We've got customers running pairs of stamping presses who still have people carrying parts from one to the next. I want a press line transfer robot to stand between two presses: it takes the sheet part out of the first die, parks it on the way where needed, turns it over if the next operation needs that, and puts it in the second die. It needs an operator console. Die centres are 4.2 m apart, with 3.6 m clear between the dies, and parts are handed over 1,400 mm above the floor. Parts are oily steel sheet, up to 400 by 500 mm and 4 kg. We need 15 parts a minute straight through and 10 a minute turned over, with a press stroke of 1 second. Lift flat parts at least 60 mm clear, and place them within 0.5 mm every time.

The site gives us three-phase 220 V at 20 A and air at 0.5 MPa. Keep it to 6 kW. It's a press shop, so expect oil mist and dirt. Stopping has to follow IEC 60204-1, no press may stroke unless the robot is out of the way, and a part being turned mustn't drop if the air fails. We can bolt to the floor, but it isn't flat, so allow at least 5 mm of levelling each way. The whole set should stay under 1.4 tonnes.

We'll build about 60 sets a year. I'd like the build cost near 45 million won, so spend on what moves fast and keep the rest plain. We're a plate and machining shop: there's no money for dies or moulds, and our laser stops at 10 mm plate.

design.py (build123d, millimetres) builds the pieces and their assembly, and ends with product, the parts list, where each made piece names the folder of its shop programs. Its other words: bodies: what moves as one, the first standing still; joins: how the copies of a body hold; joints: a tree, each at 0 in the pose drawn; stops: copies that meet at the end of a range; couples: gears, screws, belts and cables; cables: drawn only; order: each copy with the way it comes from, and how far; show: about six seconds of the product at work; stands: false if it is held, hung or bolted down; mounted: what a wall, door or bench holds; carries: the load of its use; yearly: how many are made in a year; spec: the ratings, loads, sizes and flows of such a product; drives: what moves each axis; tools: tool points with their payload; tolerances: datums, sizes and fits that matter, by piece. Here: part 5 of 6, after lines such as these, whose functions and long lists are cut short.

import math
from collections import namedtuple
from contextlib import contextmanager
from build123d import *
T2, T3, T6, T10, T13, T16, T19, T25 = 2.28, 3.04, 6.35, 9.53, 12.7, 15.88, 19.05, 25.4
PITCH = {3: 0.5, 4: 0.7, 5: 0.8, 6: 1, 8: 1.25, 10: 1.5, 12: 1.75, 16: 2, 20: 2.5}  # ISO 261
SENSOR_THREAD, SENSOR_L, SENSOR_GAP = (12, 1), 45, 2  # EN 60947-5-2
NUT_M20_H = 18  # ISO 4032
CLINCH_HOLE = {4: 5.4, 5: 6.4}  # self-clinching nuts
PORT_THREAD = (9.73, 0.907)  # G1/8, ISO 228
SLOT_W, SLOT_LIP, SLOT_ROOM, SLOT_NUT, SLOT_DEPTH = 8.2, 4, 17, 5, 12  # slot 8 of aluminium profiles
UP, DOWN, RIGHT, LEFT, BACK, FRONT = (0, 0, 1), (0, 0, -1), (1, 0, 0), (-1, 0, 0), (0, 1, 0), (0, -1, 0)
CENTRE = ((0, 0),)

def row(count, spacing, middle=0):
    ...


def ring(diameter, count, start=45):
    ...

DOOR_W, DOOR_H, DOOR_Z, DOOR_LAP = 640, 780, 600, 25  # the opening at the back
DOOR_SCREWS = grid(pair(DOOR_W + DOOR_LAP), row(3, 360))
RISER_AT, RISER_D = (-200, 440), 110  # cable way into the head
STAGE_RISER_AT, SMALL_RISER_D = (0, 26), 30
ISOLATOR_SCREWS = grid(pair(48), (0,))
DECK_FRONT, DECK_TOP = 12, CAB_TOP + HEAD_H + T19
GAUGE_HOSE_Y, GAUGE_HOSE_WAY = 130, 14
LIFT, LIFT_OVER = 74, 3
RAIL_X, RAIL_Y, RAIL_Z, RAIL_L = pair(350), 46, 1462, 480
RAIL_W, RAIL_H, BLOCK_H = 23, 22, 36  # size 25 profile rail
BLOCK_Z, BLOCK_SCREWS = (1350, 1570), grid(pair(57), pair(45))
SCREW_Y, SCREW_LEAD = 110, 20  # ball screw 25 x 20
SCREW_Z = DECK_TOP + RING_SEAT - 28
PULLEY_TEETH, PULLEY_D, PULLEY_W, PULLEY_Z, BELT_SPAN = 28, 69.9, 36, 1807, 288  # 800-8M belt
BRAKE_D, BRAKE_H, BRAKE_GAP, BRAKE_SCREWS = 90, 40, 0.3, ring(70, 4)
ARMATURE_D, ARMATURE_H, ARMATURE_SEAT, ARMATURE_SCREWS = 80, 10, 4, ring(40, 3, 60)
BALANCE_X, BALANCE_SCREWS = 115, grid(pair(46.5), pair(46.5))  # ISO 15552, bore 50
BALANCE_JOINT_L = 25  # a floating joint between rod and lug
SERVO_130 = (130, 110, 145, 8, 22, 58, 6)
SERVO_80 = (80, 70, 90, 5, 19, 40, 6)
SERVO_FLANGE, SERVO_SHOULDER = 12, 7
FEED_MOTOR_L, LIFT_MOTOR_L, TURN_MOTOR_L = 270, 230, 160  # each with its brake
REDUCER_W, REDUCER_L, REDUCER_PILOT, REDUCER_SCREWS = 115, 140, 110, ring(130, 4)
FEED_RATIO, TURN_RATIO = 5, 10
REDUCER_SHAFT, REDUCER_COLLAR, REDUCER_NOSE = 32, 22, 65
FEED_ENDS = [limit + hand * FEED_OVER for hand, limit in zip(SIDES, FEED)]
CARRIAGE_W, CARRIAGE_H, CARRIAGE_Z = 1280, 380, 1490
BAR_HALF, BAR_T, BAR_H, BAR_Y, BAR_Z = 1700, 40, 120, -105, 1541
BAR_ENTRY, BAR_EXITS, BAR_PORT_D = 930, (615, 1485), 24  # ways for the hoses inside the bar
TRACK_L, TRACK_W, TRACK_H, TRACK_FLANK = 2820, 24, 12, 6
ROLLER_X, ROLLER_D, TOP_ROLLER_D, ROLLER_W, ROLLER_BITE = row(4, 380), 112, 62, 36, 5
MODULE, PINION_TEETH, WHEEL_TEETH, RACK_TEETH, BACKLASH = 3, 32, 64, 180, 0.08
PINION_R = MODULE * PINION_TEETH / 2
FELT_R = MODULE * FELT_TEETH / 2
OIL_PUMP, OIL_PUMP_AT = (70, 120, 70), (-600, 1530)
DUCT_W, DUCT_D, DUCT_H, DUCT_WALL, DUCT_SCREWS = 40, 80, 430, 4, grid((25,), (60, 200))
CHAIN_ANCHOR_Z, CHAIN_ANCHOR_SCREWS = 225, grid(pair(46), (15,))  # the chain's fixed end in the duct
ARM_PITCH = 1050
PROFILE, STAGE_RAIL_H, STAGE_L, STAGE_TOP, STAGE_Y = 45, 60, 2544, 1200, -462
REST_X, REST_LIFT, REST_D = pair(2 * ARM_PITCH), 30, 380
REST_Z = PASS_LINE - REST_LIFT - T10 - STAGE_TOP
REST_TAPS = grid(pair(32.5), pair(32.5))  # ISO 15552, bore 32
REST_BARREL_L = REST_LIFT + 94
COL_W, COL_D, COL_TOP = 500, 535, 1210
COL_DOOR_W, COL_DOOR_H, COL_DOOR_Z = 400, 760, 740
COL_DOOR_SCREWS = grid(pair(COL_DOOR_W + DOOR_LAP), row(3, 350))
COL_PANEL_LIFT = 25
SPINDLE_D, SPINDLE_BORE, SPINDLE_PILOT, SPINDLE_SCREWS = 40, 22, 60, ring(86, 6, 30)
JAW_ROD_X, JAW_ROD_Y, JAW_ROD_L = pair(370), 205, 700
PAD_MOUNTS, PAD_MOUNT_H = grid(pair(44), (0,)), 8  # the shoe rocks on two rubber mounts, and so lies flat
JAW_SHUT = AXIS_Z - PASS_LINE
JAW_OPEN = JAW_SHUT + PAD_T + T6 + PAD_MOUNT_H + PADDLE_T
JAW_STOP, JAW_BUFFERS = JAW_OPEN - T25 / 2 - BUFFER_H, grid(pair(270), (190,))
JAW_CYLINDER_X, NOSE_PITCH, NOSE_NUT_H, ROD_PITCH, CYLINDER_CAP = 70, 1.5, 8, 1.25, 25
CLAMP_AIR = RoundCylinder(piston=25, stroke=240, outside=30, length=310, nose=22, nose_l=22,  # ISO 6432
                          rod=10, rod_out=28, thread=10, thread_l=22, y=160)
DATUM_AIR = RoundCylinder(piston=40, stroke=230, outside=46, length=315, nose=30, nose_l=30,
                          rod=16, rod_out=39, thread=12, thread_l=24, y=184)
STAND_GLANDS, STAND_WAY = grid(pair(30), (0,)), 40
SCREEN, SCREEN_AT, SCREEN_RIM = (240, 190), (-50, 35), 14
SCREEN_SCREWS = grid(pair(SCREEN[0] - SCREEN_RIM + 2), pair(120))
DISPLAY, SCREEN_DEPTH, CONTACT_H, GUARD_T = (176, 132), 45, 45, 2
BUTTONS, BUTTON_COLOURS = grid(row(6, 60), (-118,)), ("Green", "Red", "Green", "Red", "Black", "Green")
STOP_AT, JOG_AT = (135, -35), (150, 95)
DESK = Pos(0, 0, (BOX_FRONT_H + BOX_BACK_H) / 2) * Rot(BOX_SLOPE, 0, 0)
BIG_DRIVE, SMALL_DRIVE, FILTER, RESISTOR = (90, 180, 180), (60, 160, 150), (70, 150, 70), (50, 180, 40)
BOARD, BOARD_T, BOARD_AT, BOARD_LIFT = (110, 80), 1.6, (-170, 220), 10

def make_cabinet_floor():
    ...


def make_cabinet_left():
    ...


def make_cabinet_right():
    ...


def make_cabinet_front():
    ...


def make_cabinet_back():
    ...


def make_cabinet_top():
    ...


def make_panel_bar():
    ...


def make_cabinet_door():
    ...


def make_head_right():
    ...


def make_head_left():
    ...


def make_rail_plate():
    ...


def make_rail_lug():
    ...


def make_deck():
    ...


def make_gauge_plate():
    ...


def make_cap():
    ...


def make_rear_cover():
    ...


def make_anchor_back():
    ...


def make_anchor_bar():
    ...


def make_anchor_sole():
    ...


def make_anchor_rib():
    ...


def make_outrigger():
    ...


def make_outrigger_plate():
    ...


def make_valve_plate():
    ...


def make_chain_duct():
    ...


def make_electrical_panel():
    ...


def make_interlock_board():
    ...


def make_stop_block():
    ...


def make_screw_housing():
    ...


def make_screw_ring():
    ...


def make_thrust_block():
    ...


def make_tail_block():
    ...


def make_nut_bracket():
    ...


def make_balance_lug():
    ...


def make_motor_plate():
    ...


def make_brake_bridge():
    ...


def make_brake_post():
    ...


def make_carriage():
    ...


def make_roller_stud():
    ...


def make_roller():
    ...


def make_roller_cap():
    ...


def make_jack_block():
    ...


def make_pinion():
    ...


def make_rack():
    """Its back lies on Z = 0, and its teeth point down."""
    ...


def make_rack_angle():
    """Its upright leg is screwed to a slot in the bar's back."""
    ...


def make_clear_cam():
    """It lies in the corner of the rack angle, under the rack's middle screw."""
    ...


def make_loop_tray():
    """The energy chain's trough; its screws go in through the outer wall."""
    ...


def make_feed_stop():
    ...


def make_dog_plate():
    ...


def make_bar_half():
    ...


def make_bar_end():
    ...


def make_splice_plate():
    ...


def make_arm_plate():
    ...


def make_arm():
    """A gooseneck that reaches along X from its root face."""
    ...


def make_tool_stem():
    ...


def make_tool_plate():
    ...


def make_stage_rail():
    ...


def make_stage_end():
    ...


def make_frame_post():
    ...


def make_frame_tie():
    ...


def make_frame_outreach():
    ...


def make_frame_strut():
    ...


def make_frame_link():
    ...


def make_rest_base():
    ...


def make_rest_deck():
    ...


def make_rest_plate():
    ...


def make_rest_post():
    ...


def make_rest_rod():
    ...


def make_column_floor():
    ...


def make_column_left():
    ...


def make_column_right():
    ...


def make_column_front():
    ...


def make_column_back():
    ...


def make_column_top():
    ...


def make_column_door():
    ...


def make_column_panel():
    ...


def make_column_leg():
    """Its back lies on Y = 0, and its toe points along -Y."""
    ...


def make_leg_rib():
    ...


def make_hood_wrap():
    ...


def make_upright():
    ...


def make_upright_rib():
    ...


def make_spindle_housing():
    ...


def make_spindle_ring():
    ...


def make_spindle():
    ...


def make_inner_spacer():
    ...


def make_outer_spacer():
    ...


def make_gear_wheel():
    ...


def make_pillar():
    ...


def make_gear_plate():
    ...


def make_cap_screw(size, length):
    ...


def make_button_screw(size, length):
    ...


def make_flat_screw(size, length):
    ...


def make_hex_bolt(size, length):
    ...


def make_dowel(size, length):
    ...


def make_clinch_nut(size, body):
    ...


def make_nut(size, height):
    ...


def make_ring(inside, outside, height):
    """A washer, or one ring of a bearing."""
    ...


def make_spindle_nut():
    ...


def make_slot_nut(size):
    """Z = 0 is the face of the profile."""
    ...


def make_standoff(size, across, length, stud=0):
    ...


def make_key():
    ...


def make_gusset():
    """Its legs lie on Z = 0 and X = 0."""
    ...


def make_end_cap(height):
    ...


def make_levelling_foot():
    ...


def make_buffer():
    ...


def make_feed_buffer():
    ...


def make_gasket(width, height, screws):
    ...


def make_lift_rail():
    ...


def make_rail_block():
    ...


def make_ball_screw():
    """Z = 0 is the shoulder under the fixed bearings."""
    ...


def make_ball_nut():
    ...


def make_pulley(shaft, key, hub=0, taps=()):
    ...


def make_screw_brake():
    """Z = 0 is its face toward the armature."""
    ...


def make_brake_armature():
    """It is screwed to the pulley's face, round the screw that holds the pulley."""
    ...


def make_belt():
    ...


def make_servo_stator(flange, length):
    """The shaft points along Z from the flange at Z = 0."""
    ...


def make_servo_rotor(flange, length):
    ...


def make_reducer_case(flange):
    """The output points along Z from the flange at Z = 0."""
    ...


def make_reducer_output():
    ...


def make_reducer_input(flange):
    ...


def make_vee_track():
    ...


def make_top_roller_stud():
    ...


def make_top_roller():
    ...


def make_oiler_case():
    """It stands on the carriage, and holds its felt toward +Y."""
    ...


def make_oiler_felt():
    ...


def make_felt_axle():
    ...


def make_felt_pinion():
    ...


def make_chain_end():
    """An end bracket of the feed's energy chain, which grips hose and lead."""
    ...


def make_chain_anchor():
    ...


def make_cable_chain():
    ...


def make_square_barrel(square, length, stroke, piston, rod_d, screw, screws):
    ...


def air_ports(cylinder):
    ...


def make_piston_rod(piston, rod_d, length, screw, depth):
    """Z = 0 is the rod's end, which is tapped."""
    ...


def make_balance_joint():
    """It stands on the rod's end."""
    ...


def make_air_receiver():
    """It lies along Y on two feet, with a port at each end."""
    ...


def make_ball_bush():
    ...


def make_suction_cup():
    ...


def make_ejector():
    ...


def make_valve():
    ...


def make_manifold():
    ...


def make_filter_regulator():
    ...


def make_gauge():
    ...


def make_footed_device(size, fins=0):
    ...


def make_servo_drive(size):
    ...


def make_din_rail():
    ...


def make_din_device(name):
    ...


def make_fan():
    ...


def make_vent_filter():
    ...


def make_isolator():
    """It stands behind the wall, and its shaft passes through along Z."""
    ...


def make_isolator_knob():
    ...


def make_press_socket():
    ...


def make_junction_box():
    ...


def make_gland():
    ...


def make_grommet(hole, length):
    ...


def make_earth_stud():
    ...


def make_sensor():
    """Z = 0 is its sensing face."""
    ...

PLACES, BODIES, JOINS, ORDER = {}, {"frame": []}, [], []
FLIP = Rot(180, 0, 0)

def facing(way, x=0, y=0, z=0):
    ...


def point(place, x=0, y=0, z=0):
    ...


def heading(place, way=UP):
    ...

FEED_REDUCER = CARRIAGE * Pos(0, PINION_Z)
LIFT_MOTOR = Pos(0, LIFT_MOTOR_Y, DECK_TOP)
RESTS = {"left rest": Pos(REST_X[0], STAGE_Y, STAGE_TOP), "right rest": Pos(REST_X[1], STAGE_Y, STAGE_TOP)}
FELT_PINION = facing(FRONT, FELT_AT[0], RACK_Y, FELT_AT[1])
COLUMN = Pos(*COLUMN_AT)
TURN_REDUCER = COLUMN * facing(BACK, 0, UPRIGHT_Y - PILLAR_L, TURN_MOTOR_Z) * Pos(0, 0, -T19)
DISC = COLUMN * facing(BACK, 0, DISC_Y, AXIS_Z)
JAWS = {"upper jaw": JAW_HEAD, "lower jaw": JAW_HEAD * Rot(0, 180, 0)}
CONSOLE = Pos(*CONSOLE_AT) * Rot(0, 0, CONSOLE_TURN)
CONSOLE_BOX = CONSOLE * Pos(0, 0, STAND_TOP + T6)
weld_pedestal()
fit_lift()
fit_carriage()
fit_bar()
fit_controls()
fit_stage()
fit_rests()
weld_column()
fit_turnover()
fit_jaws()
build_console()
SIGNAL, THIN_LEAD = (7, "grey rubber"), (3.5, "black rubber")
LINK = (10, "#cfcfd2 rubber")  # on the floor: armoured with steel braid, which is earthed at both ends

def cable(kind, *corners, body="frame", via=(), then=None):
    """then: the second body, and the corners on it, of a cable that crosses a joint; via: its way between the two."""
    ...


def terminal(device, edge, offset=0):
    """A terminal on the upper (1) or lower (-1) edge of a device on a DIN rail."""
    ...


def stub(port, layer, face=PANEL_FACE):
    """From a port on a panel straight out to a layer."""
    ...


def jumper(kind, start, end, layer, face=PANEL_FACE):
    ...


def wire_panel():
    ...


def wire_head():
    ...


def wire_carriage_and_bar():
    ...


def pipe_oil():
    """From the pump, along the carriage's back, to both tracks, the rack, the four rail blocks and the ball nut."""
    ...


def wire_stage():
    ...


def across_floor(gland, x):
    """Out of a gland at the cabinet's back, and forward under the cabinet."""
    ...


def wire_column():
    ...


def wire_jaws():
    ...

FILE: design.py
def wire_console():
    desk = CONSOLE_BOX * DESK
    sources = (stub(terminal("Controller", -1, -19), 205), stub(terminal("Safety relay", -1, 6), 205))
    ends = ((SCREEN_AT[0] - 60, SCREEN_AT[1] + 50, T2 - SCREEN_DEPTH), (*STOP_AT, -CONTACT_H))
    for k, (start, end, (dx, dy)) in enumerate(zip(sources, ends, STAND_GLANDS)):
        cable(LINK, *start, *across_floor(k + 5, 30 + 12 * k), point(COLUMN, COL_W / 2 + 60 + 12 * k, 160, 6),
              point(CONSOLE, dx, 250, 6), point(CONSOLE, dx, dy, 6),
              point(CONSOLE, dx, dy, 200), point(CONSOLE_BOX, 0.4 * dx, dy, 60), *stub(end, -100, desk)[::-1])
    for at, x in zip([*BUTTONS, JOG_AT], row(7, 20, SCREEN_AT[0] + 30)):
        jumper(THIN_LEAD, (*at, -CONTACT_H), (x, SCREEN_AT[1] - 50, T2 - SCREEN_DEPTH), -65, desk)
    reset = BUTTONS[BUTTON_COLOURS.index("Black")]
    jumper(THIN_LEAD, (reset[0] + 8, reset[1], -CONTACT_H), (STOP_AT[0] + 8, STOP_AT[1], -CONTACT_H), -70, desk)


# Rails: 3 x 220 V, 20 A from the inlet gland through isolator, 25 A breaker and filter. A 4 A breaker feeds the 24 V
# 10 A supply. Contactors A and B in series feed the drives for feed (18 A, 54 A peak to the motor) and lift (11 A, 33 A
# peak), each by a 16 A breaker, and the turnover drive (5 A, 15 A peak) by a 10 A breaker with a residual current trip.
# 24 V, 7 A in all, goes from the terminal block to controller, safety relay, fan, screen, oil pump, and the three
# drives with their brakes. Each motor has a power cable with its brake wires, and an encoder cable, to its own drive.
# The ball screw's brake is wired to the lift motor's plug, beside the motor's own brake, and closes with it.
# The lift sensors and the valves go to the controller; feed sensors, oil pump and ejectors reach it by the junction
# boxes, the chains and the terminal block, the rest sensors by the terminal block. The swing sensors, the jaw valve,
# the four jaw switches and the two pad sensors use the turnover drive's terminals: the disc turns only with both jaws
# shut, and the bar leaves the middle only with both open and the disc at an end.
# Stop circuit, on two channels: the stop button, both presses' stops and the line's guard go to the safety relay, and
# the black button resets it. At once it opens its stop contacts to both presses, drops both permit relays and the
# interlock board's 24 V, dumps the air of jaws and rests, and has the drives brake (the feed in 0.25 s). After 0.5 s
# it takes the torque off all three drives and drops the contactors, whose mirror contacts it reads back: category 1 of
# IEC 60204-1. If the mains fail, the feed's dynamic and spring brakes stop the bar from full speed within 0.26 m,
# short of the buffers. Check valves keep the jaws where they are, and the tools keep their vacuum.
# A press may stroke only through the board's contact and, in series, both force-guided contacts of its permit relay.
# The safety relay reads these back, and closes them only while both bar-clear sensors see the cam.
# Cabinet, column and both panels have earth studs; the console has 24 V only. Air is 0.5 MPa. The manifold feeds the
# tools' valve and the balance's receiver ahead of its dump valve, and the valves for column and rests behind it.
wire_panel()
wire_head()
wire_carriage_and_bar()
pipe_oil()
wire_stage()
wire_column()
wire_jaws()
wire_console()


# ---- Pieces -----------------------------------------------------------------------------------------------
STEEL, SHEET, C45, GALVANISED = "mild steel S235", "steel DC01", "steel C45", "galvanised steel DX51D"
PLATE, EXTRUDED, SHAFTING = "aluminium 6061-T6", "aluminium 6063-T6", "hardened shaft steel"
CREAM, ORANGE, YELLOW, BLACK = "#e2e5d0 paint", "#f8861c paint", "#ffd60a paint", "black paint"
SILVER, DARK, GREY = "aluminium", "blackened steel", "#d5d6d8 plastic"

MADE = {
    (STEEL, CREAM): ["Cabinet floor", "Cabinet left", "Cabinet right", "Cabinet front", "Cabinet back", "Cabinet top",
                     "Panel bar", "Head left", "Head right", "Rail plate", "Deck", "Gauge plate", "Outrigger",
                     "Outrigger plate", "Anchor back", "Anchor sole", "Anchor rib", "Valve plate", "Column floor",
                     "Column left", "Column right", "Column front", "Column back", "Column top", "Column leg",
                     "Leg rib", "Rail lug", "Anchor bar", "Upright", "Upright rib", "Console base", "Console post",
                     "Console plate", "Foot rib", "Head rib"],
    (SHEET, CREAM): ["Cabinet door", "Column door"],
    (SHEET, ORANGE): ["Cap", "Rear cover", "Hood wrap", "Hood left", "Hood right", "Hood back", "Console tray",
                      "Hood ledge", "Console side"],
    (STEEL, DARK): ["Stop block", "Screw ring", "Motor plate", "Spindle ring", "Rest post", "Pillar", "Clear cam",
                    "Feed stop", "Brake bridge", "Brake post"],
    (STEEL, "zinc steel"): ["Jack block", "Dog plate"],
    (STEEL, BLACK): ["Chain duct"],
    (C45, DARK): ["Screw housing", "Roller cap", "Pinion", "Rack", "Spindle", "Spindle housing", "Inner spacer",
                  "Outer spacer", "Gear wheel"],
    (C45, "zinc steel"): ["Roller stud"],
    ("alloy steel 42CrMo4", "steel"): ["Roller"],
    (SHAFTING, "steel"): ["Rest rod"],
    (SHAFTING, DARK): ["Jaw rod"],
    (GALVANISED, "zinc steel"): ["Electrical panel", "Column panel"],
    (PLATE, SILVER): ["Tail block", "Nut bracket", "Balance lug", "Carriage", "Splice plate", "Tool stem", "Tool plate",
                      "Rest plate", "Gear plate", "Disc", "Cheek", "Jaw beam", "Jaw carrier", "Paddle", "Steady",
                      "Bush sleeve", "Thrust block", "Pad shoe"],
    (PLATE, YELLOW): ["Arm plate", "Arm"],
    (PLATE, BLACK): ["Bar end", "Rest base", "Rest deck"],
    (EXTRUDED, SILVER): ["Bar half", "Rack angle", "Loop tray", "Stage rail", "Stage end", "Frame post", "Frame tie",
                         "Frame outreach", "Frame strut", "Frame link"],
    ("stainless steel 304", "stainless steel"): ["Console desk"],
    ("acrylic", "#38383a plastic"): ["Window pane"],
    ("rubber NBR", "#9a9a9c rubber"): ["Paddle pad"],
    ("FR4", "green plastic"): ["Interlock board"],
}


def threads(size, z0, z1, points=CENTRE, male=False, pitch=None):
    return [{"male": male, "d": size, "pitch": pitch or PITCH[size], "from": [x, y, z0], "to": [x, y, z1]}
            for x, y in points]


def bought(name, finish, grams, *tapped, material="steel"):
    return {"bought": name, "finish": finish, "material": material, "grams": grams, "threads": sum(tapped, [])}


def moulded(name, finish, grams, *tapped):
    return bought(name, finish, grams, *tapped, material="PA6-GF30 V0")


def light(name, finish, grams, *tapped):
    return bought(name, finish, grams, *tapped, material="aluminium")


def servo_pieces(axis, name, flange, stator_grams, rotor_grams):
    return {f"{axis} stator": light(name, BLACK, stator_grams),
            f"{axis} rotor": bought(name, "steel", rotor_grams, threads(8, flange[5], flange[5] - 19))}


def reducer_pieces(axis, ratio, flange):
    name = f"planetary reducer, frame 115, {ratio}:1, 5 arcmin, sealed"
    return {f"{axis} reducer case": bought(name, SILVER, 4600, threads(8, 0, -16, REDUCER_SCREWS),
                                           threads(flange[3], -REDUCER_L, 20 - REDUCER_L, ring(flange[2], 4))),
            f"{axis} reducer output": bought(name, "steel", 2400, threads(12, REDUCER_NOSE, REDUCER_NOSE - 28)),
            f"{axis} reducer input": bought(name, "steel", 500)}


def cylinder_pieces(kind, name, cylinder):
    skin, (port, pitch) = cylinder.outside / 2, PORT_THREAD
    ports = [{"male": False, "d": port, "pitch": pitch, "from": [0, skin, z], "to": [0, skin - 7.5, z]}
             for z in air_ports(cylinder)]
    name = (f"{name} {cylinder.piston} x {cylinder.stroke}, cushioned, magnetic piston, "
            f"nose M{cylinder.nose} x {NOSE_PITCH}, male rod M{cylinder.thread} x {ROD_PITCH}")
    barrel_grams, piston_grams = {25: (380, 200), 40: (750, 550)}[cylinder.piston]
    return {f"{kind} barrel": bought(name, "stainless steel", barrel_grams, ports,
                                     threads(cylinder.nose, 0, -cylinder.nose_l, male=True, pitch=NOSE_PITCH)),
            f"{kind} piston": bought(name, "chrome", piston_grams,
                                     threads(cylinder.thread, 0, cylinder.thread_l, male=True, pitch=ROD_PITCH)),
            f"{kind} joint": bought(f"{FLOATING_JOINT}, flanged, socket M{cylinder.thread} x {ROD_PITCH}", "zinc steel",
                                    180, threads(cylinder.thread, -T19, 2, pitch=ROD_PITCH)),
            f"{kind} switch": moulded(f"magnetic cylinder sensor 24 V 0.2 W with band clip for bore {cylinder.piston}",
                                      "black plastic", 20),
            f"Nose nut M{cylinder.nose}": bought(f"cylinder mounting nut M{cylinder.nose} x {NOSE_PITCH}", "zinc steel",
                                                 40, threads(cylinder.nose, 0, NOSE_NUT_H, pitch=NOSE_PITCH)),
            f"Rod nut M{cylinder.thread}": {"bought": f"ISO4035 M{cylinder.thread}x{ROD_PITCH}"}}


GUIDE, BALL_SCREW = "profile rail guide HGR25 x 480 with HGW25CC blocks", "preloaded ball screw 25 x 20, ends machined"
TOP_ROLLER, CASTER = "vee track roller 62 on eccentric stud, sealed", "levelling caster GD-60F"
BALANCE = "air cylinder ISO 15552 50 x 100, with the option of a female rod end M10 x 16"
FLOATING_JOINT = "floating joint for piston rods, 1 mm and 4 degrees each way"
REST_CYLINDER = "air cylinder ISO 15552 32 x 30, with the option of a female rod end M6 x 12"
FEED_SERVO = "AC servo motor 220 V 3 kW 9.55 Nm 3000 rpm, absolute encoder, 24 V spring brake 14 Nm"
LIFT_SERVO = "AC servo motor 220 V 2 kW 6.4 Nm 3000 rpm, absolute encoder, 24 V spring brake 14 Nm"
SCREW_BRAKE = "permanent-magnet brake 24 V 20 W 12 Nm, closed without current, with armature to screw on"
TOUCH_SCREEN, ISOLATOR = "touch screen 8.4 inch 24 V 10 W", "lockable isolator switch 3-pole 32 A"
THRUST_BEARING = "angular contact ball bearing 7204 B-2RS, sealed and greased for life, matched back to back"
LIFT_CHAIN = "cable chain 18 x 50, radius 60, with both end fittings"
OILER, FELT_GEAR = "felt wiper and oiler for vee rail", "felt lubricating pinion, module 3, 20 teeth, on hollow axle"
CONTACTOR = "contactor 3-pole 25 A with mirror contact, coil 24 V 5 W"
BUTTON_THREAD = threads(22, 0, -16, male=True, pitch=1)

BOUGHT = {
    **servo_pieces("Feed", FEED_SERVO, SERVO_130, 8700, 3100),
    **servo_pieces("Lift", LIFT_SERVO, SERVO_130, 6900, 2500),
    **servo_pieces("Turnover", "AC servo motor 220 V 750 W 2.4 Nm 3000 rpm, absolute encoder, 24 V brake", SERVO_80,
                   2600, 900),
    **reducer_pieces("Feed", FEED_RATIO, SERVO_130),
    **reducer_pieces("Turnover", TURN_RATIO, SERVO_80),
    "Bearing 6204 inner": bought("ball bearing 6204-2RS", "steel", 35),
    "Bearing 6204 outer": bought("ball bearing 6204-2RS", "steel", 75),
    "Bearing 7204 inner": bought(THRUST_BEARING, "steel", 35),
    "Bearing 7204 outer": bought(THRUST_BEARING, "steel", 75),
    "Bearing 6208 inner": bought("ball bearing 6208-2RS", "steel", 120),
    "Bearing 6208 outer": bought("ball bearing 6208-2RS", "steel", 250),
    "Lift rail": bought(GUIDE, "steel", 1540),
    "Rail block": bought(GUIDE, "steel", 590, threads(8, BLOCK_H, BLOCK_H - 14, BLOCK_SCREWS)),
    "Ball screw": bought(BALL_SCREW, "steel", 1200, threads(20, 27, PULLEY_Z - SCREW_Z, male=True, pitch=1),
                         threads(5, PULLEY_Z + PULLEY_W - 1 - SCREW_Z, PULLEY_Z + PULLEY_W - 13.5 - SCREW_Z)),
    "Ball nut": bought(BALL_SCREW, "steel", 850),
    "Screw pulley": bought("timing pulley HTD 28-8M-25, bore 15 with keyway, three M5 holes in its face", DARK, 850,
                           threads(5, PULLEY_W, PULLEY_W - 14, ARMATURE_SCREWS)),
    "Screw brake": bought(SCREW_BRAKE, DARK, 1300, threads(5, BRAKE_H, BRAKE_H - 14, BRAKE_SCREWS)),
    "Brake armature": bought(SCREW_BRAKE, "steel", 300),
    "Motor pulley": bought("timing pulley HTD 28-8M-25, bore 22 with keyway", DARK, 800),
    "Belt": bought("timing belt HTD 800-8M-25", "black rubber", 110, material="rubber CR"),
    "Vee track": bought(f"hardened vee guide rail 24 x 12 x {TRACK_L}", DARK, 5420),
    "Top roller stud": bought(TOP_ROLLER, "steel", 560, threads(20, -15, -31, male=True, pitch=1)),
    "Top roller": bought(TOP_ROLLER, DARK, 600),
    "Buffer": bought("urethane buffer 30 x 20 with M8 stud", "black rubber", 30, threads(8, 0, -12, male=True),
                     material="TPU"),
    "Feed buffer": bought("cellular urethane buffer 65 x 100, 430 J, on steel plate with M10 stud", "black rubber", 260,
                          threads(10, 0, -12, male=True), material="TPU"),
    "Cable chain": moulded(LIFT_CHAIN, "black plastic", 600),
    "Chain anchor": moulded(LIFT_CHAIN, "black plastic", 120,
                            [{"male": False, "d": 5, "pitch": PITCH[5], "from": [DUCT_WALL - DUCT_W / 2, y, z],
                              "to": [0, y, z]} for y, z in CHAIN_ANCHOR_SCREWS]),
    "Chain end": moulded("energy chain 15 x 25, radius 63, 1.25 m, self-supporting, with end brackets and strain "
                         "relief", "black plastic", 250),
    "Oil pump": moulded("oil lubricator, 0.4 litre, 8 metered outlets, 24 V 5 W", "dark grey plastic", 1100),
    "Oiler case": moulded(OILER, "black plastic", 110),
    "Oiler felt": bought(OILER, "grey felt", 3, material="felt"),
    "Felt axle": bought(FELT_GEAR, "steel", 70, threads(8, 0, -T19, male=True)),
    "Felt pinion": bought(FELT_GEAR, "grey felt", 30, material="felt"),
    "Balance barrel": light(BALANCE, SILVER, 1300, threads(8, 0, 16, BALANCE_SCREWS)),
    "Balance rod": bought(BALANCE, "chrome", 550, threads(10, 0, -16)),
    "Balance joint": bought(f"{FLOATING_JOINT}, short, stud and socket M10", DARK, 120, threads(10, 0, -12, male=True),
                            threads(10, BALANCE_JOINT_L, BALANCE_JOINT_L - 13)),
    "Air receiver": bought("air receiver 2 litres, 1.6 MPa, on feet, two ports G3/8", "stainless steel", 1700),
    "Rest barrel": light(REST_CYLINDER, "dark grey paint", 420, threads(6, 0, 16, REST_TAPS)),
    "Rest piston": bought(REST_CYLINDER, "chrome", 130, threads(6, 0, -12)),
    **cylinder_pieces("Jaw", "air cylinder ISO 6432", CLAMP_AIR),
    **cylinder_pieces("Datum", "round air cylinder", DATUM_AIR),
    "Check valve": light("pilot-operated check valve G1/8 with throttle and manual release", SILVER, 35,
                         threads(PORT_THREAD[0], 0, -6, male=True, pitch=PORT_THREAD[1])),
    "Pad mount": bought("rubber-metal mount 25 x 8, studs M6 x 6 and M6 x 28", "black rubber", 22,
                        threads(6, 0, -28, male=True), threads(6, PAD_MOUNT_H, PAD_MOUNT_H + 6, male=True),
                        material="rubber NBR"),
    "Ball bush": bought("linear ball bearing 20 x 32 x 42 with two-bolt flange", "steel", 150),
    "Jaw bush": bought("self-aligning linear ball bearing 20 x 32 x 45, ten tracks, C 4000 N, C0 4400 N", "steel", 70),
    "Suction cup": bought("bellows suction cup 60 with friction tread for oiled sheet, on sprung M8 stem",
                          "#e8e8e8 rubber", 75, threads(8, 0, 12, male=True), material="rubber NBR"),
    "Ejector": moulded("vacuum ejector -80 kPa, normally on, with non-return valve and vacuum switch 24 V 2 W",
                       "white plastic", 90),
    "Valve": light("solenoid air valve 5/2 on sub-base 24 V 2 W", SILVER, 900),
    "Manifold": light("air manifold with dump valve, pressure switch and balance regulator 24 V 3 W", BLACK, 1800),
    "Filter regulator": light("air filter regulator, 3/8 inch inlet, 0.5 MPa", SILVER, 450,
                              threads(20, 0, -14, male=True, pitch=1.5)),
    "Gauge": bought("pressure gauge 60, 1 MPa, back entry", "white paint", 110,
                    threads(12, 0, -14, male=True, pitch=1)),
    "Feed drive": moulded("servo drive 220 V 3 kW, 18 A, 54 A peak, with brake output, dynamic brake and safe "
                          "torque off", GREY, 2800),
    "Servo drive": moulded("servo drive 220 V 2 kW, 11 A, 33 A peak, with 2 A brake output, dynamic brake and safe "
                           "torque off", GREY, 2700),
    "Turnover drive": moulded("servo drive 220 V 750 W, 5 A, 15 A peak, 8 inputs, with brake output, dynamic brake and "
                              "safe torque off", GREY, 1500),
    "Braking resistor": light("braking resistor 20 ohm 300 W with thermal cut-out", SILVER, 700),
    "Line filter": bought("line filter 3-phase 250 V 30 A", "zinc steel", 1200),
    "DIN rail": bought("DIN rail 35 x 7.5 x 540", "zinc steel", 180),
    "Breaker": moulded("circuit breaker 3-pole 25 A", GREY, 380),
    **{f"{axis} breaker": moulded("circuit breaker 3-pole 16 A", GREY, 380) for axis in ("Feed", "Lift")},
    "Turnover breaker": moulded("circuit breaker 3-pole 10 A with residual current trip 30 mA, type B", GREY, 500),
    "Supply breaker": moulded("circuit breaker 2-pole 4 A", GREY, 250),
    **{f"Contactor {name}": moulded(CONTACTOR, "dark grey plastic", 520) for name in "AB"},
    **{f"Permit relay {name}": moulded("module of two force-guided relays, EN 61810-3, 24 V 2 W", "yellow plastic", 170)
       for name in "AB"},
    "Power supply": light("power supply 220 V to 24 V 10 A", SILVER, 1000),
    "Controller": moulded("motion PLC, 3 axes, 32 inputs, 16 outputs, 24 V 15 W", "dark grey plastic", 750),
    "Safety relay": moulded("configurable two-channel safety relay, 20 inputs, with instant and delayed outputs and "
                            "four contacts, 24 V 8 W", "yellow plastic", 450),
    "Terminal block": moulded("terminal block, 24 ways, fused", GREY, 300),
    "Fan": moulded("fan 120 x 38, 24 V 5 W", "black plastic", 250),
    "Vent filter": moulded("louvred grille 150 with filter mat, IP54", GREY, 150),
    **{f"{name} gasket": bought("self-adhesive NBR foam strip 20 x 3", "black rubber", grams, material="foam")
       for name, grams in (("Cabinet", 25), ("Column", 20))},
    "Isolator": moulded(ISOLATOR, GREY, 260, threads(5, 0, -14, ISOLATOR_SCREWS)),
    "Isolator knob": moulded(ISOLATOR, "black plastic", 30),
    "Press socket": light("heavy-duty socket, 42 poles, for the presses and the guard", BLACK, 600),
    "Junction box": moulded("junction box for sensor plugs and air", "black plastic", 220),
    "Gland": moulded("cable gland M20", "black plastic", 15, threads(20, 0, -12, male=True, pitch=1.5)),
    **{f"Grommet {hole}": bought(f"grommet for a {hole} mm hole", "black rubber", round(hole / 15),
                                 material="rubber NBR")
       for hole in (GAUGE_HOSE_WAY, BAR_PORT_D, SMALL_RISER_D, STAND_WAY, RISER_D)},
    "Earth stud": bought("earth stud M5 with ring lug, lock washer and nut", "brass", 6, threads(5, 0, -6, male=True),
                         material="brass"),
    "Sensor": bought("inductive proximity sensor M12, 4 mm on all metals, 24 V 0.2 W", "chrome", 25,
                     threads(12, 0, -SENSOR_L, male=True, pitch=1)),
    "Screen case": moulded(TOUCH_SCREEN, "#dcded2 plastic", 1100, threads(4, 0, 6.5, SCREEN_SCREWS)),
    "Screen glass": bought(TOUCH_SCREEN, "#9aa5a2 plastic", 120, material="glass"),
    **{f"{colour} button": moulded(f"push button 22, {colour.lower()}", f"{colour.lower()} plastic", 20, BUTTON_THREAD)
       for colour in BUTTON_COLOURS},
    "Stop button": moulded("emergency stop button 22, latching", "red plastic", 45, BUTTON_THREAD),
    "Stop guard": moulded("guard for emergency stop button", "yellow plastic", 40),
    "Jog dial": moulded("jog dial 22, 24 V 0.5 W", "black plastic", 90, BUTTON_THREAD),
    "Contact block": moulded("contact block with collar, two contacts, 24 V 3 A", "black plastic", 30,
                             threads(22, 0, 18, pitch=1)),
    "Cable cleat": moulded("cable cleat", "black plastic", 70),
    "Caster frame": light(CASTER, CREAM, 560),
    "Caster wheel": moulded(CASTER, "black plastic", 60),
    "Caster dial": moulded(CASTER, "#7a1c14 plastic", 30),
    "Levelling foot": bought("levelling foot 90, M20 x 85", DARK, 1100, threads(20, 40, 125, male=True)),
    "Gusset": light("die-cast gusset 56 x 40 for slot 8", SILVER, 70),
    "Frame cap": bought("end cap for profile 45 x 45", "black plastic", 9, material="PA6"),
    "Rail cap": bought("end cap for profile 45 x 60", "black plastic", 12, material="PA6"),
    **{f"Slot nut M{size}": bought(f"slot nut M{size} for slot 8, with spring ball", "zinc steel", 14,
                                   threads(size, -1, -SLOT_LIP - SLOT_NUT))
       for size in (5, 8)},
    "Board standoff": bought("hexagon spacer M3 x 10, male and female", "brass", 2, threads(3, 10, 2),
                             threads(3, 0, -5, male=True)),
    "Panel standoff": bought("hexagon spacer M5 x 25", "zinc steel", 10, threads(5, 0, COL_PANEL_LIFT)),
    "Key": bought("parallel key DIN 6885 A 12 x 8 x 36", "steel", 25),
    "Spindle nut": bought("locknut KM8, M40 x 1.5", "steel", 85, threads(SPINDLE_D, 0, 9, pitch=1.5)),
    "Washer M5": bought("washer ISO 7094 M5", "zinc steel", 4),
    "Washer M8": bought("washer ISO 7094 M8", "zinc steel", 13),
    "Washer M12": bought("washer ISO 7094 M12", "zinc steel", 43),
    **{f"Nut M{size}": {"bought": f"ISO4032 M{size}"} for size in (4, 6, 8, 20)},
    **{f"Washer M{size}": {"bought": f"ISO7089 M{size}", "finish": DARK} for size in (10, 16)},
    **{f"Dowel {size}": {"bought": f"ISO2338 {size}"} for size in ("6x20", "8x30")},
    "Weld nut M20": bought("hexagon weld nut M20, unplated", "steel", 55, threads(20, 0, 16)),
    **{f"Clinch nut M{size}": {"bought": f"CLINCH M{size}"} for size in CLINCH_HOLE},
    "Locknut M12": {"bought": "ISO4035 M12x1"},
    "Locknut M20": {"bought": "ISO4035 M20x1"},
}
SCREW_KINDS = {"Cap screw": ("ISO4762", DARK), "Button screw": ("ISO7380", "zinc steel"), "Hex bolt": ("ISO4017", DARK),
               "Flat screw": ("ISO10642", "zinc steel"), "Set screw": ("ISO4026", DARK)}
PIECES = {
    **{name: {"folder": name.lower().replace(" ", "_"), "material": material, "finish": finish}
       for (material, finish), names in MADE.items() for name in names},
    **BOUGHT,
    **{name: {"bought": name.replace(kind, standard), "finish": finish}
       for name in PLACES for kind, (standard, finish) in SCREW_KINDS.items() if name.startswith(kind)},
}


# ---- Motion -----------------------------------------------------------------------------------------------
def hinge(body, carrier, place, **more):
    return {"name": body, "type": "hinge", "on": carrier, "moves": body, "at": point(place), "axis": heading(place),
            **more}


def slide(name, carrier, body, place, limits):
    return {"name": name, "type": "slide", "on": carrier, "moves": body, "at": point(place), "axis": heading(place),
            "range": limits}


JAWS_SHUT = {"upper jaw": 2 * JAW_SHUT - JAW_STOP, "lower jaw": JAW_STOP}

# Buttons, dial, isolator knob, fan, casters and floating joints move as sold, and have no joints here
JOINTS = [
    slide("lift", "frame", "carriage", Pos(0, RAIL_Y, CARRIAGE_Z), [-LIFT - LIFT_OVER, LIFT_OVER]),
    slide("feed", "carriage", "bar", facing(RIGHT, 0, BAR_Y, BAR_Z), FEED_ENDS),
    hinge("disc", "frame", DISC, name="turnover", range=[0, 180], after=JAWS_SHUT),
    *[slide(jaw, "disc", jaw, head * Pos(0, JAW_ROD_Y, JAW_OPEN) * FLIP, [0, travel])
      for (jaw, head), travel in zip(JAWS.items(), (CLAMP_AIR.stroke, JAW_STOP))],
    *[slide(rest, "frame", rest, place, [0, REST_LIFT]) for rest, place in RESTS.items()],
    hinge("lift screw", "frame", Pos(0, SCREW_Y, SCREW_Z)),
    hinge("lift rotor", "frame", LIFT_MOTOR),
    hinge("feed pinion", "carriage", FEED_REDUCER),
    hinge("felt pinion", "carriage", FELT_PINION),
    hinge("feed rotor", "carriage", FEED_REDUCER * Pos(0, 0, -REDUCER_L)),
    hinge("turnover pinion", "frame", TURN_REDUCER),
    hinge("turnover rotor", "frame", TURN_REDUCER * Pos(0, 0, -REDUCER_L)),
    *[hinge(f"{piece.lower()} {k}", "carriage", place) for piece in ("Roller", "Top roller")
      for k, place in enumerate(PLACES[piece], 1)],
]
COUPLES = [
    {"follows": "lift screw", "drive": "lift", "ratio": -360 / SCREW_LEAD, "between": ["Ball screw-1", "Ball nut-1"],
     "unit": True},
    {"follows": "lift rotor", "drive": "lift screw", "between": ["Motor pulley-1", "Screw pulley-1"], "belt": "Belt-1"},
    {"follows": "feed pinion", "drive": "feed", "ratio": -math.degrees(1 / PINION_R),
     "between": ["Pinion-1", "Rack-1"]},
    {"follows": "felt pinion", "drive": "feed", "ratio": -math.degrees(1 / FELT_R),
     "between": ["Felt pinion-1", "Rack-1"]},
    {"follows": "feed rotor", "drive": "feed pinion", "ratio": FEED_RATIO,
     "between": ["Feed reducer input-1", "Feed reducer output-1"], "unit": True},
    {"follows": "turnover pinion", "drive": "turnover", "ratio": -WHEEL_TEETH / PINION_TEETH,
     "between": ["Pinion-2", "Gear wheel-1"]},
    {"follows": "turnover rotor", "drive": "turnover pinion", "ratio": TURN_RATIO,
     "between": ["Turnover reducer input-1", "Turnover reducer output-1"], "unit": True},
    *[{"follows": f"{piece.lower()} {k}", "drive": "feed", "between": [f"{piece}-{k}", track], "friction": True}
      for piece, track in (("Roller", "Vee track-2"), ("Top roller", "Vee track-1"))
      for k in range(1, len(ROLLER_X) + 1)],
]
STOPS = [
    {"joint": "lift", "at": -LIFT - LIFT_OVER, "between": ["Carriage-1", "Buffer-1"]},
    {"joint": "lift", "at": LIFT_OVER, "between": ["Carriage-1", "Buffer-3"]},
    {"joint": "feed", "at": FEED_ENDS[0], "between": ["Feed stop-2", "Feed buffer-1"]},
    {"joint": "feed", "at": FEED_ENDS[1], "between": ["Feed stop-3", "Feed buffer-2"]},
    *[{"joint": "upper jaw", "at": at, "between": ["Jaw piston-1", "Jaw barrel-1"]} for at in (0, CLAMP_AIR.stroke)],
    {"joint": "lower jaw", "at": 0, "between": ["Datum piston-1", "Datum barrel-1"]},
    {"joint": "lower jaw", "at": JAW_STOP, "between": ["Jaw carrier-2", "Buffer-5"]},
    *[{"joint": rest, "at": at, "between": [f"Rest piston-{k}", f"Rest barrel-{k}"]}
      for k, rest in enumerate(RESTS, 1) for at in (0, REST_LIFT)],
]
# Lift: 6.4 Nm on a lead of 20 at 90%. Feed: 9.55 Nm x 5 at 95% on a radius of 48. Turnover: 2.4 Nm x 20 at 92%.
# The servos give three times that for a moment. The cylinders work at 0.5 MPa.
DRIVES = [
    {"joint": "lift", "by": ["Lift stator-1", "Lift rotor-1"], "rated": 1800, "peak": 5400, "speed": 650,
     "brake": True},
    {"joint": "feed", "by": ["Feed stator-1", "Feed rotor-1"], "rated": 945, "peak": 2835, "speed": 2800,
     "brake": True},
    {"joint": "turnover", "by": ["Turnover stator-1", "Turnover rotor-1"], "rated": 44, "peak": 132, "speed": 300,
     "brake": True},
    {"joint": "upper jaw", "by": ["Jaw barrel-1", "Jaw piston-1"], "rated": 205, "peak": 205, "speed": 600},
    {"joint": "lower jaw", "by": ["Datum barrel-1", "Datum piston-1"], "rated": 525, "peak": 525, "speed": 600},
    *[{"joint": rest, "by": [f"Rest barrel-{k}", f"Rest piston-{k}"], "rated": 400, "peak": 400, "speed": 300}
      for k, rest in enumerate(RESTS, 1)],
]


def visit(feed, seconds):
    return [{"move": {"feed": feed}, "seconds": seconds}, {"move": {"lift": -LIFT}, "seconds": 0.2},
            {"move": {"lift": 0}, "seconds": 0.2}]


# All four tools pick at one stop and place at the next, one pitch on: die, rest, turnover, rest, die. The bar then
# waits in the middle, clear of the dies and of the turning part, and fetches the turned part with its next stroke.
SHOW = [
    {"move": dict.fromkeys(RESTS, REST_LIFT), "seconds": 0.2},
    *visit(-ARM_PITCH / 2, 0.45),
    *visit(ARM_PITCH / 2, 0.65),
    {"move": {"feed": 0}, "seconds": 0.45},
    {"move": JAWS_SHUT, "seconds": 0.6},
    {"move": {"turnover": 180}, "seconds": 1},
    {"move": dict.fromkeys(JAWS, 0), "seconds": 0.6},
    *visit(-ARM_PITCH / 2, 0.45),
    *visit(ARM_PITCH / 2, 0.65),
]


def placed(piece, solid):
    return [place * solid for place in PLACES[piece]]


if __name__ == "__main__":
    assembly = Compound(children=[
        *placed("Cabinet floor", make_cabinet_floor()),  # Cabinet floor
        *placed("Weld nut M20", make_nut(20, 16)),  # Weld nut M20
        *placed("Cabinet left", make_cabinet_left()),  # Cabinet left
        *placed("Cabinet right", make_cabinet_right()),  # Cabinet right
        *placed("Panel bar", make_panel_bar()),  # Panel bar
        *placed("Anchor bar", make_anchor_bar()),  # Anchor bar
        *placed("Cabinet front", make_cabinet_front()),  # Cabinet front
        *placed("Cabinet back", make_cabinet_back()),  # Cabinet back
        *placed("Cabinet top", make_cabinet_top()),  # Cabinet top
        *placed("Head left", make_head_left()),  # Head left
        *placed("Head right", make_head_right()),  # Head right
        *placed("Rail lug", make_rail_lug()),  # Rail lug
        *placed("Deck", make_deck()),  # Deck
        *placed("Gauge plate", make_gauge_plate()),  # Gauge plate
        *placed("Outrigger", make_outrigger()),  # Outrigger
        *placed("Outrigger plate", make_outrigger_plate()),  # Outrigger plate
        *placed("Levelling foot", make_levelling_foot()),  # Levelling foot
        *placed("Nut M20", make_nut(20, NUT_M20_H)),  # Nut M20
        *placed("Earth stud", make_earth_stud()),  # Earth stud
        *placed("Grommet 110", make_grommet(RISER_D, 17)),  # Grommet 110
        *placed("Grommet 30", make_grommet(SMALL_RISER_D, 11)),  # Grommet 30
        *placed("Grommet 14", make_grommet(GAUGE_HOSE_WAY, 20)),  # Grommet 14
        *placed("Anchor sole", make_anchor_sole()),  # Anchor sole
        *placed("Anchor back", make_anchor_back()),  # Anchor back
        *placed("Anchor rib", make_anchor_rib()),  # Anchor rib
        *placed("Washer M16", make_ring(17, 30, 3)),  # Washer M16
        *placed("Hex bolt M16x40", make_hex_bolt(16, 40)),  # Hex bolt M16x40
        *placed("Rail plate", make_rail_plate()),  # Rail plate
        *placed("Cap screw M10x35", make_cap_screw(10, 35)),  # Cap screw M10x35
        *placed("Lift rail", make_lift_rail()),  # Lift rail
        *placed("Cap screw M6x25", make_cap_screw(6, 25)),  # Cap screw M6x25
        *placed("Rail block", make_rail_block()),  # Rail block
        *placed("Sensor", make_sensor()),  # Sensor
        *placed("Locknut M12", make_nut(12, 6)),  # Locknut M12
        *placed("Ball screw", make_ball_screw()),  # Ball screw
        *placed("Ball nut", make_ball_nut()),  # Ball nut
        *placed("Nut bracket", make_nut_bracket()),  # Nut bracket
        *placed("Bearing 6204 inner", make_ring(20, 28.6, 14)),  # Bearing 6204 inner
        *placed("Bearing 6204 outer", make_ring(28.7, 47, 14)),  # Bearing 6204 outer
        *placed("Thrust block", make_thrust_block()),  # Thrust block
        *placed("Screw housing", make_screw_housing()),  # Screw housing
        *placed("Bearing 7204 inner", make_ring(20, 30, 14)),  # Bearing 7204 inner
        *placed("Bearing 7204 outer", make_ring(30.1, 47, 14)),  # Bearing 7204 outer
        *placed("Locknut M20", make_nut(20, 10)),  # Locknut M20
        *placed("Screw ring", make_screw_ring()),  # Screw ring
        *placed("Button screw M6x30", make_button_screw(6, 30)),  # Button screw M6x30
        *placed("Tail block", make_tail_block()),  # Tail block
        *placed("Cap screw M8x35", make_cap_screw(8, 35)),  # Cap screw M8x35
        *placed("Dowel 8x30", make_dowel(8, 30)),  # Dowel 8x30
        *placed("Motor plate", make_motor_plate()),  # Motor plate
        *placed("Lift stator", make_servo_stator(SERVO_130, LIFT_MOTOR_L)),  # Lift stator
        *placed("Lift rotor", make_servo_rotor(SERVO_130, LIFT_MOTOR_L)),  # Lift rotor
        *placed("Cap screw M8x25", make_cap_screw(8, 25)),  # Cap screw M8x25
        *placed("Washer M8", make_ring(9, 28, 3)),  # Washer M8
        *placed("Cap screw M8x30", make_cap_screw(8, 30)),  # Cap screw M8x30
        *placed("Screw pulley", make_pulley(15, 5, taps=ARMATURE_SCREWS)),  # Screw pulley
        *placed("Washer M5", make_ring(5.5, 18, 2)),  # Washer M5
        *placed("Cap screw M5x12", make_cap_screw(5, 12)),  # Cap screw M5x12
        *placed("Motor pulley", make_pulley(22, 6, PULLEY_Z - DECK_TOP - SERVO_SHOULDER)),  # Motor pulley
        *placed("Cap screw M8x20", make_cap_screw(8, 20)),  # Cap screw M8x20
        *placed("Belt", make_belt()),  # Belt
        *placed("Brake armature", make_brake_armature()),  # Brake armature
        *placed("Brake post", make_brake_post()),  # Brake post
        *placed("Brake bridge", make_brake_bridge()),  # Brake bridge
        *placed("Screw brake", make_screw_brake()),  # Screw brake
        *placed("Balance barrel", make_square_barrel(64, 206, 100, 50, 20, 8, BALANCE_SCREWS)),  # Balance barrel
        *placed("Balance rod", make_piston_rod(50, 20, 180, 10, 16)),  # Balance rod
        *placed("Balance joint", make_balance_joint()),  # Balance joint
        *placed("Balance lug", make_balance_lug()),  # Balance lug
        *placed("Cap screw M10x60", make_cap_screw(10, 60)),  # Cap screw M10x60
        *placed("Air receiver", make_air_receiver()),  # Air receiver
        *placed("Carriage", make_carriage()),  # Carriage
        *placed("Roller stud", make_roller_stud()),  # Roller stud
        *placed("Top roller", make_top_roller()),  # Top roller
        *placed("Top roller stud", make_top_roller_stud()),  # Top roller stud
        *placed("Feed stop", make_feed_stop()),  # Feed stop
        *placed("Cap screw M8x65", make_cap_screw(8, 65)),  # Cap screw M8x65
        *placed("Feed buffer", make_feed_buffer()),  # Feed buffer
        *placed("Stop block", make_stop_block()),  # Stop block
        *placed("Buffer", make_buffer()),  # Buffer
        *placed("Jack block", make_jack_block()),  # Jack block
        *placed("Nut M8", make_nut(8, 6.8)),  # Nut M8
        *placed("Hex bolt M8x80", make_hex_bolt(8, 80)),  # Hex bolt M8x80
        *placed("Cap screw M6x45", make_cap_screw(6, 45)),  # Cap screw M6x45
        *placed("Roller", make_roller()),  # Roller
        *placed("Roller cap", make_roller_cap()),  # Roller cap
        *placed("Feed reducer case", make_reducer_case(SERVO_130)),  # Feed reducer case
        *placed("Feed reducer input", make_reducer_input(SERVO_130)),  # Feed reducer input
        *placed("Feed reducer output", make_reducer_output()),  # Feed reducer output
        *placed("Feed stator", make_servo_stator(SERVO_130, FEED_MOTOR_L)),  # Feed stator
        *placed("Feed rotor", make_servo_rotor(SERVO_130, FEED_MOTOR_L)),  # Feed rotor
        *placed("Junction box", make_junction_box()),  # Junction box
        *placed("Cap screw M5x16", make_cap_screw(5, 16)),  # Cap screw M5x16
        *placed("Oil pump", make_footed_device(OIL_PUMP)),  # Oil pump
        *placed("Chain duct", make_chain_duct()),  # Chain duct
        *placed("Cable chain", make_cable_chain()),  # Cable chain
        *placed("Chain anchor", make_chain_anchor()),  # Chain anchor
        *placed("Cap screw M5x25", make_cap_screw(5, 25)),  # Cap screw M5x25
        *placed("Bar half", make_bar_half()),  # Bar half
        *placed("Slot nut M8", make_slot_nut(8)),  # Slot nut M8
        *placed("Slot nut M5", make_slot_nut(5)),  # Slot nut M5
        *placed("Grommet 24", make_grommet(BAR_PORT_D, 14.5)),  # Grommet 24
        *placed("Splice plate", make_splice_plate()),  # Splice plate
        *placed("Vee track", make_vee_track()),  # Vee track
        *placed("Rack angle", make_rack_angle()),  # Rack angle
        *placed("Cap screw M8x16", make_cap_screw(8, 16)),  # Cap screw M8x16
        *placed("Rack", make_rack()),  # Rack
        *placed("Clear cam", make_clear_cam()),  # Clear cam
        *placed("Pinion", make_pinion()),  # Pinion
        *placed("Washer M12", make_ring(13.5, 44, 4)),  # Washer M12
        *placed("Cap screw M12x25", make_cap_screw(12, 25)),  # Cap screw M12x25
        *placed("Felt axle", make_felt_axle()),  # Felt axle
        *placed("Felt pinion", make_felt_pinion()),  # Felt pinion
        *placed("Oiler case", make_oiler_case()),  # Oiler case
        *placed("Oiler felt", make_oiler_felt()),  # Oiler felt
        *placed("Loop tray", make_loop_tray()),  # Loop tray
        *placed("Chain end", make_chain_end()),  # Chain end
        *placed("Dog plate", make_dog_plate()),  # Dog plate
        *placed("Bar end", make_bar_end()),  # Bar end
        *placed("Cap screw M8x60", make_cap_screw(8, 60)),  # Cap screw M8x60
        *placed("Cap screw M8x100", make_cap_screw(8, 100)),  # Cap screw M8x100
        *placed("Arm plate", make_arm_plate()),  # Arm plate
        *placed("Arm", make_arm()),  # Arm
        *placed("Flat screw M8x25", make_flat_screw(8, 25)),  # Flat screw M8x25
        *placed("Tool plate", make_tool_plate()),  # Tool plate
        *placed("Ejector", make_ejector()),  # Ejector
        *placed("Cap screw M4x12", make_cap_screw(4, 12)),  # Cap screw M4x12
        *placed("Tool stem", make_tool_stem()),  # Tool stem
        *placed("Cap screw M6x20", make_cap_screw(6, 20)),  # Cap screw M6x20
        *placed("Suction cup", make_suction_cup()),  # Suction cup
        *placed("Cap screw M6x40", make_cap_screw(6, 40)),  # Cap screw M6x40
        *placed("Isolator", make_isolator()),  # Isolator
        *placed("Cap screw M5x20", make_cap_screw(5, 20)),  # Cap screw M5x20
        *placed("Isolator knob", make_isolator_knob()),  # Isolator knob
        *placed("Electrical panel", make_electrical_panel()),  # Electrical panel
        *placed("Clinch nut M5", make_clinch_nut(5, 8.7)),  # Clinch nut M5
        *placed("DIN rail", make_din_rail()),  # DIN rail
        *placed("Cap screw M5x8", make_cap_screw(5, 8)),  # Cap screw M5x8
        *placed("Power supply", make_din_device("Power supply")),  # Power supply
        *placed("Controller", make_din_device("Controller")),  # Controller
        *placed("Permit relay A", make_din_device("Permit relay A")),  # Permit relay A
        *placed("Permit relay B", make_din_device("Permit relay B")),  # Permit relay B
        *placed("Safety relay", make_din_device("Safety relay")),  # Safety relay
        *placed("Terminal block", make_din_device("Terminal block")),  # Terminal block
        *placed("Feed breaker", make_din_device("Feed breaker")),  # Feed breaker
        *placed("Lift breaker", make_din_device("Lift breaker")),  # Lift breaker
        *placed("Turnover breaker", make_din_device("Turnover breaker")),  # Turnover breaker
        *placed("Contactor B", make_din_device("Contactor B")),  # Contactor B
        *placed("Contactor A", make_din_device("Contactor A")),  # Contactor A
        *placed("Supply breaker", make_din_device("Supply breaker")),  # Supply breaker
        *placed("Breaker", make_din_device("Breaker")),  # Breaker
        *placed("Feed drive", make_servo_drive(BIG_DRIVE)),  # Feed drive
        *placed("Servo drive", make_servo_drive(BIG_DRIVE)),  # Servo drive
        *placed("Cap screw M5x10", make_cap_screw(5, 10)),  # Cap screw M5x10
        *placed("Braking resistor", make_footed_device(RESISTOR, 5)),  # Braking resistor
        *placed("Line filter", make_footed_device(FILTER)),  # Line filter
        *placed("Board standoff", make_standoff(3, 5.5, BOARD_LIFT, 5)),  # Board standoff
        *placed("Interlock board", make_interlock_board()),  # Interlock board
        *placed("Cap screw M3x8", make_cap_screw(3, 8)),  # Cap screw M3x8
        *placed("Press socket", make_press_socket()),  # Press socket
        *placed("Valve plate", make_valve_plate()),  # Valve plate
        *placed("Button screw M5x8", make_button_screw(5, 8)),  # Button screw M5x8
        *placed("Manifold", make_manifold()),  # Manifold
        *placed("Valve", make_valve()),  # Valve
        *placed("Gland", make_gland()),  # Gland
        *placed("Gauge", make_gauge()),  # Gauge
        *placed("Cabinet door", make_cabinet_door()),  # Cabinet door
        *placed("Cabinet gasket", make_gasket(DOOR_W, DOOR_H, DOOR_SCREWS)),  # Cabinet gasket
        *placed("Vent filter", make_vent_filter()),  # Vent filter
        *placed("Fan", make_fan()),  # Fan
        *placed("Cap screw M4x50", make_cap_screw(4, 50)),  # Cap screw M4x50
        *placed("Nut M4", make_nut(4, 3.2)),  # Nut M4
        *placed("Button screw M5x12", make_button_screw(5, 12)),  # Button screw M5x12
        *placed("Filter regulator", make_filter_regulator()),  # Filter regulator
        *placed("Rear cover", make_rear_cover()),  # Rear cover
        *placed("Button screw M5x16", make_button_screw(5, 16)),  # Button screw M5x16
        *placed("Cap", make_cap()),  # Cap
        *placed("Button screw M5x10", make_button_screw(5, 10)),  # Button screw M5x10
        *placed("Frame post", make_frame_post()),  # Frame post
        *placed("Frame cap", make_end_cap(PROFILE)),  # Frame cap
        *placed("Frame outreach", make_frame_outreach()),  # Frame outreach
        *placed("Frame strut", make_frame_strut()),  # Frame strut
        *placed("Frame tie", make_frame_tie()),  # Frame tie
        *placed("Gusset", make_gusset()),  # Gusset
        *placed("Frame link", make_frame_link()),  # Frame link
        *placed("Stage rail", make_stage_rail()),  # Stage rail
        *placed("Stage end", make_stage_end()),  # Stage end
        *placed("Rail cap", make_end_cap(STAGE_RAIL_H)),  # Rail cap
        *placed("Rest base", make_rest_base()),  # Rest base
        *placed("Rest barrel", make_square_barrel(48, REST_BARREL_L, REST_LIFT, 32, 12, 6, REST_TAPS)),  # Rest barrel
        *placed("Rest piston", make_piston_rod(32, 12, REST_Z - T10 - 57, 6, 12)),  # Rest piston
        *placed("Rest post", make_rest_post()),  # Rest post
        *placed("Rest deck", make_rest_deck()),  # Rest deck
        *placed("Ball bush", make_ball_bush()),  # Ball bush
        *placed("Rest rod", make_rest_rod()),  # Rest rod
        *placed("Rest plate", make_rest_plate()),  # Rest plate
        *placed("Flat screw M6x20", make_flat_screw(6, 20)),  # Flat screw M6x20
        *placed("Column floor", make_column_floor()),  # Column floor
        *placed("Column front", make_column_front()),  # Column front
        *placed("Column back", make_column_back()),  # Column back
        *placed("Column left", make_column_left()),  # Column left
        *placed("Column right", make_column_right()),  # Column right
        *placed("Column top", make_column_top()),  # Column top
        *placed("Upright", make_upright()),  # Upright
        *placed("Upright rib", make_upright_rib()),  # Upright rib
        *placed("Column leg", make_column_leg()),  # Column leg
        *placed("Leg rib", make_leg_rib()),  # Leg rib
        *placed("Washer M10", make_ring(10.5, 20, 2)),  # Washer M10
        *placed("Cap screw M10x20", make_cap_screw(10, 20)),  # Cap screw M10x20
        *placed("Column panel", make_column_panel()),  # Column panel
        *placed("Panel standoff", make_standoff(5, 10, COL_PANEL_LIFT)),  # Panel standoff
        *placed("Turnover drive", make_servo_drive(SMALL_DRIVE)),  # Turnover drive
        *placed("Column door", make_column_door()),  # Column door
        *placed("Column gasket", make_gasket(COL_DOOR_W, COL_DOOR_H, COL_DOOR_SCREWS)),  # Column gasket
        *placed("Spindle", make_spindle()),  # Spindle
        *placed("Spindle housing", make_spindle_housing()),  # Spindle housing
        *placed("Bearing 6208 inner", make_ring(40, 53, 18)),  # Bearing 6208 inner
        *placed("Bearing 6208 outer", make_ring(53.1, 80, 18)),  # Bearing 6208 outer
        *placed("Inner spacer", make_inner_spacer()),  # Inner spacer
        *placed("Outer spacer", make_outer_spacer()),  # Outer spacer
        *placed("Spindle ring", make_spindle_ring()),  # Spindle ring
        *placed("Key", make_key()),  # Key
        *placed("Gear wheel", make_gear_wheel()),  # Gear wheel
        *placed("Spindle nut", make_spindle_nut()),  # Spindle nut
        *placed("Gear plate", make_gear_plate()),  # Gear plate
        *placed("Turnover reducer case", make_reducer_case(SERVO_80)),  # Turnover reducer case
        *placed("Turnover reducer input", make_reducer_input(SERVO_80)),  # Turnover reducer input
        *placed("Turnover reducer output", make_reducer_output()),  # Turnover reducer output
        *placed("Turnover stator", make_servo_stator(SERVO_80, TURN_MOTOR_L)),  # Turnover stator
        *placed("Turnover rotor", make_servo_rotor(SERVO_80, TURN_MOTOR_L)),  # Turnover rotor
        *placed("Pillar", make_pillar()),  # Pillar
        *placed("Hood wrap", make_hood_wrap()),  # Hood wrap
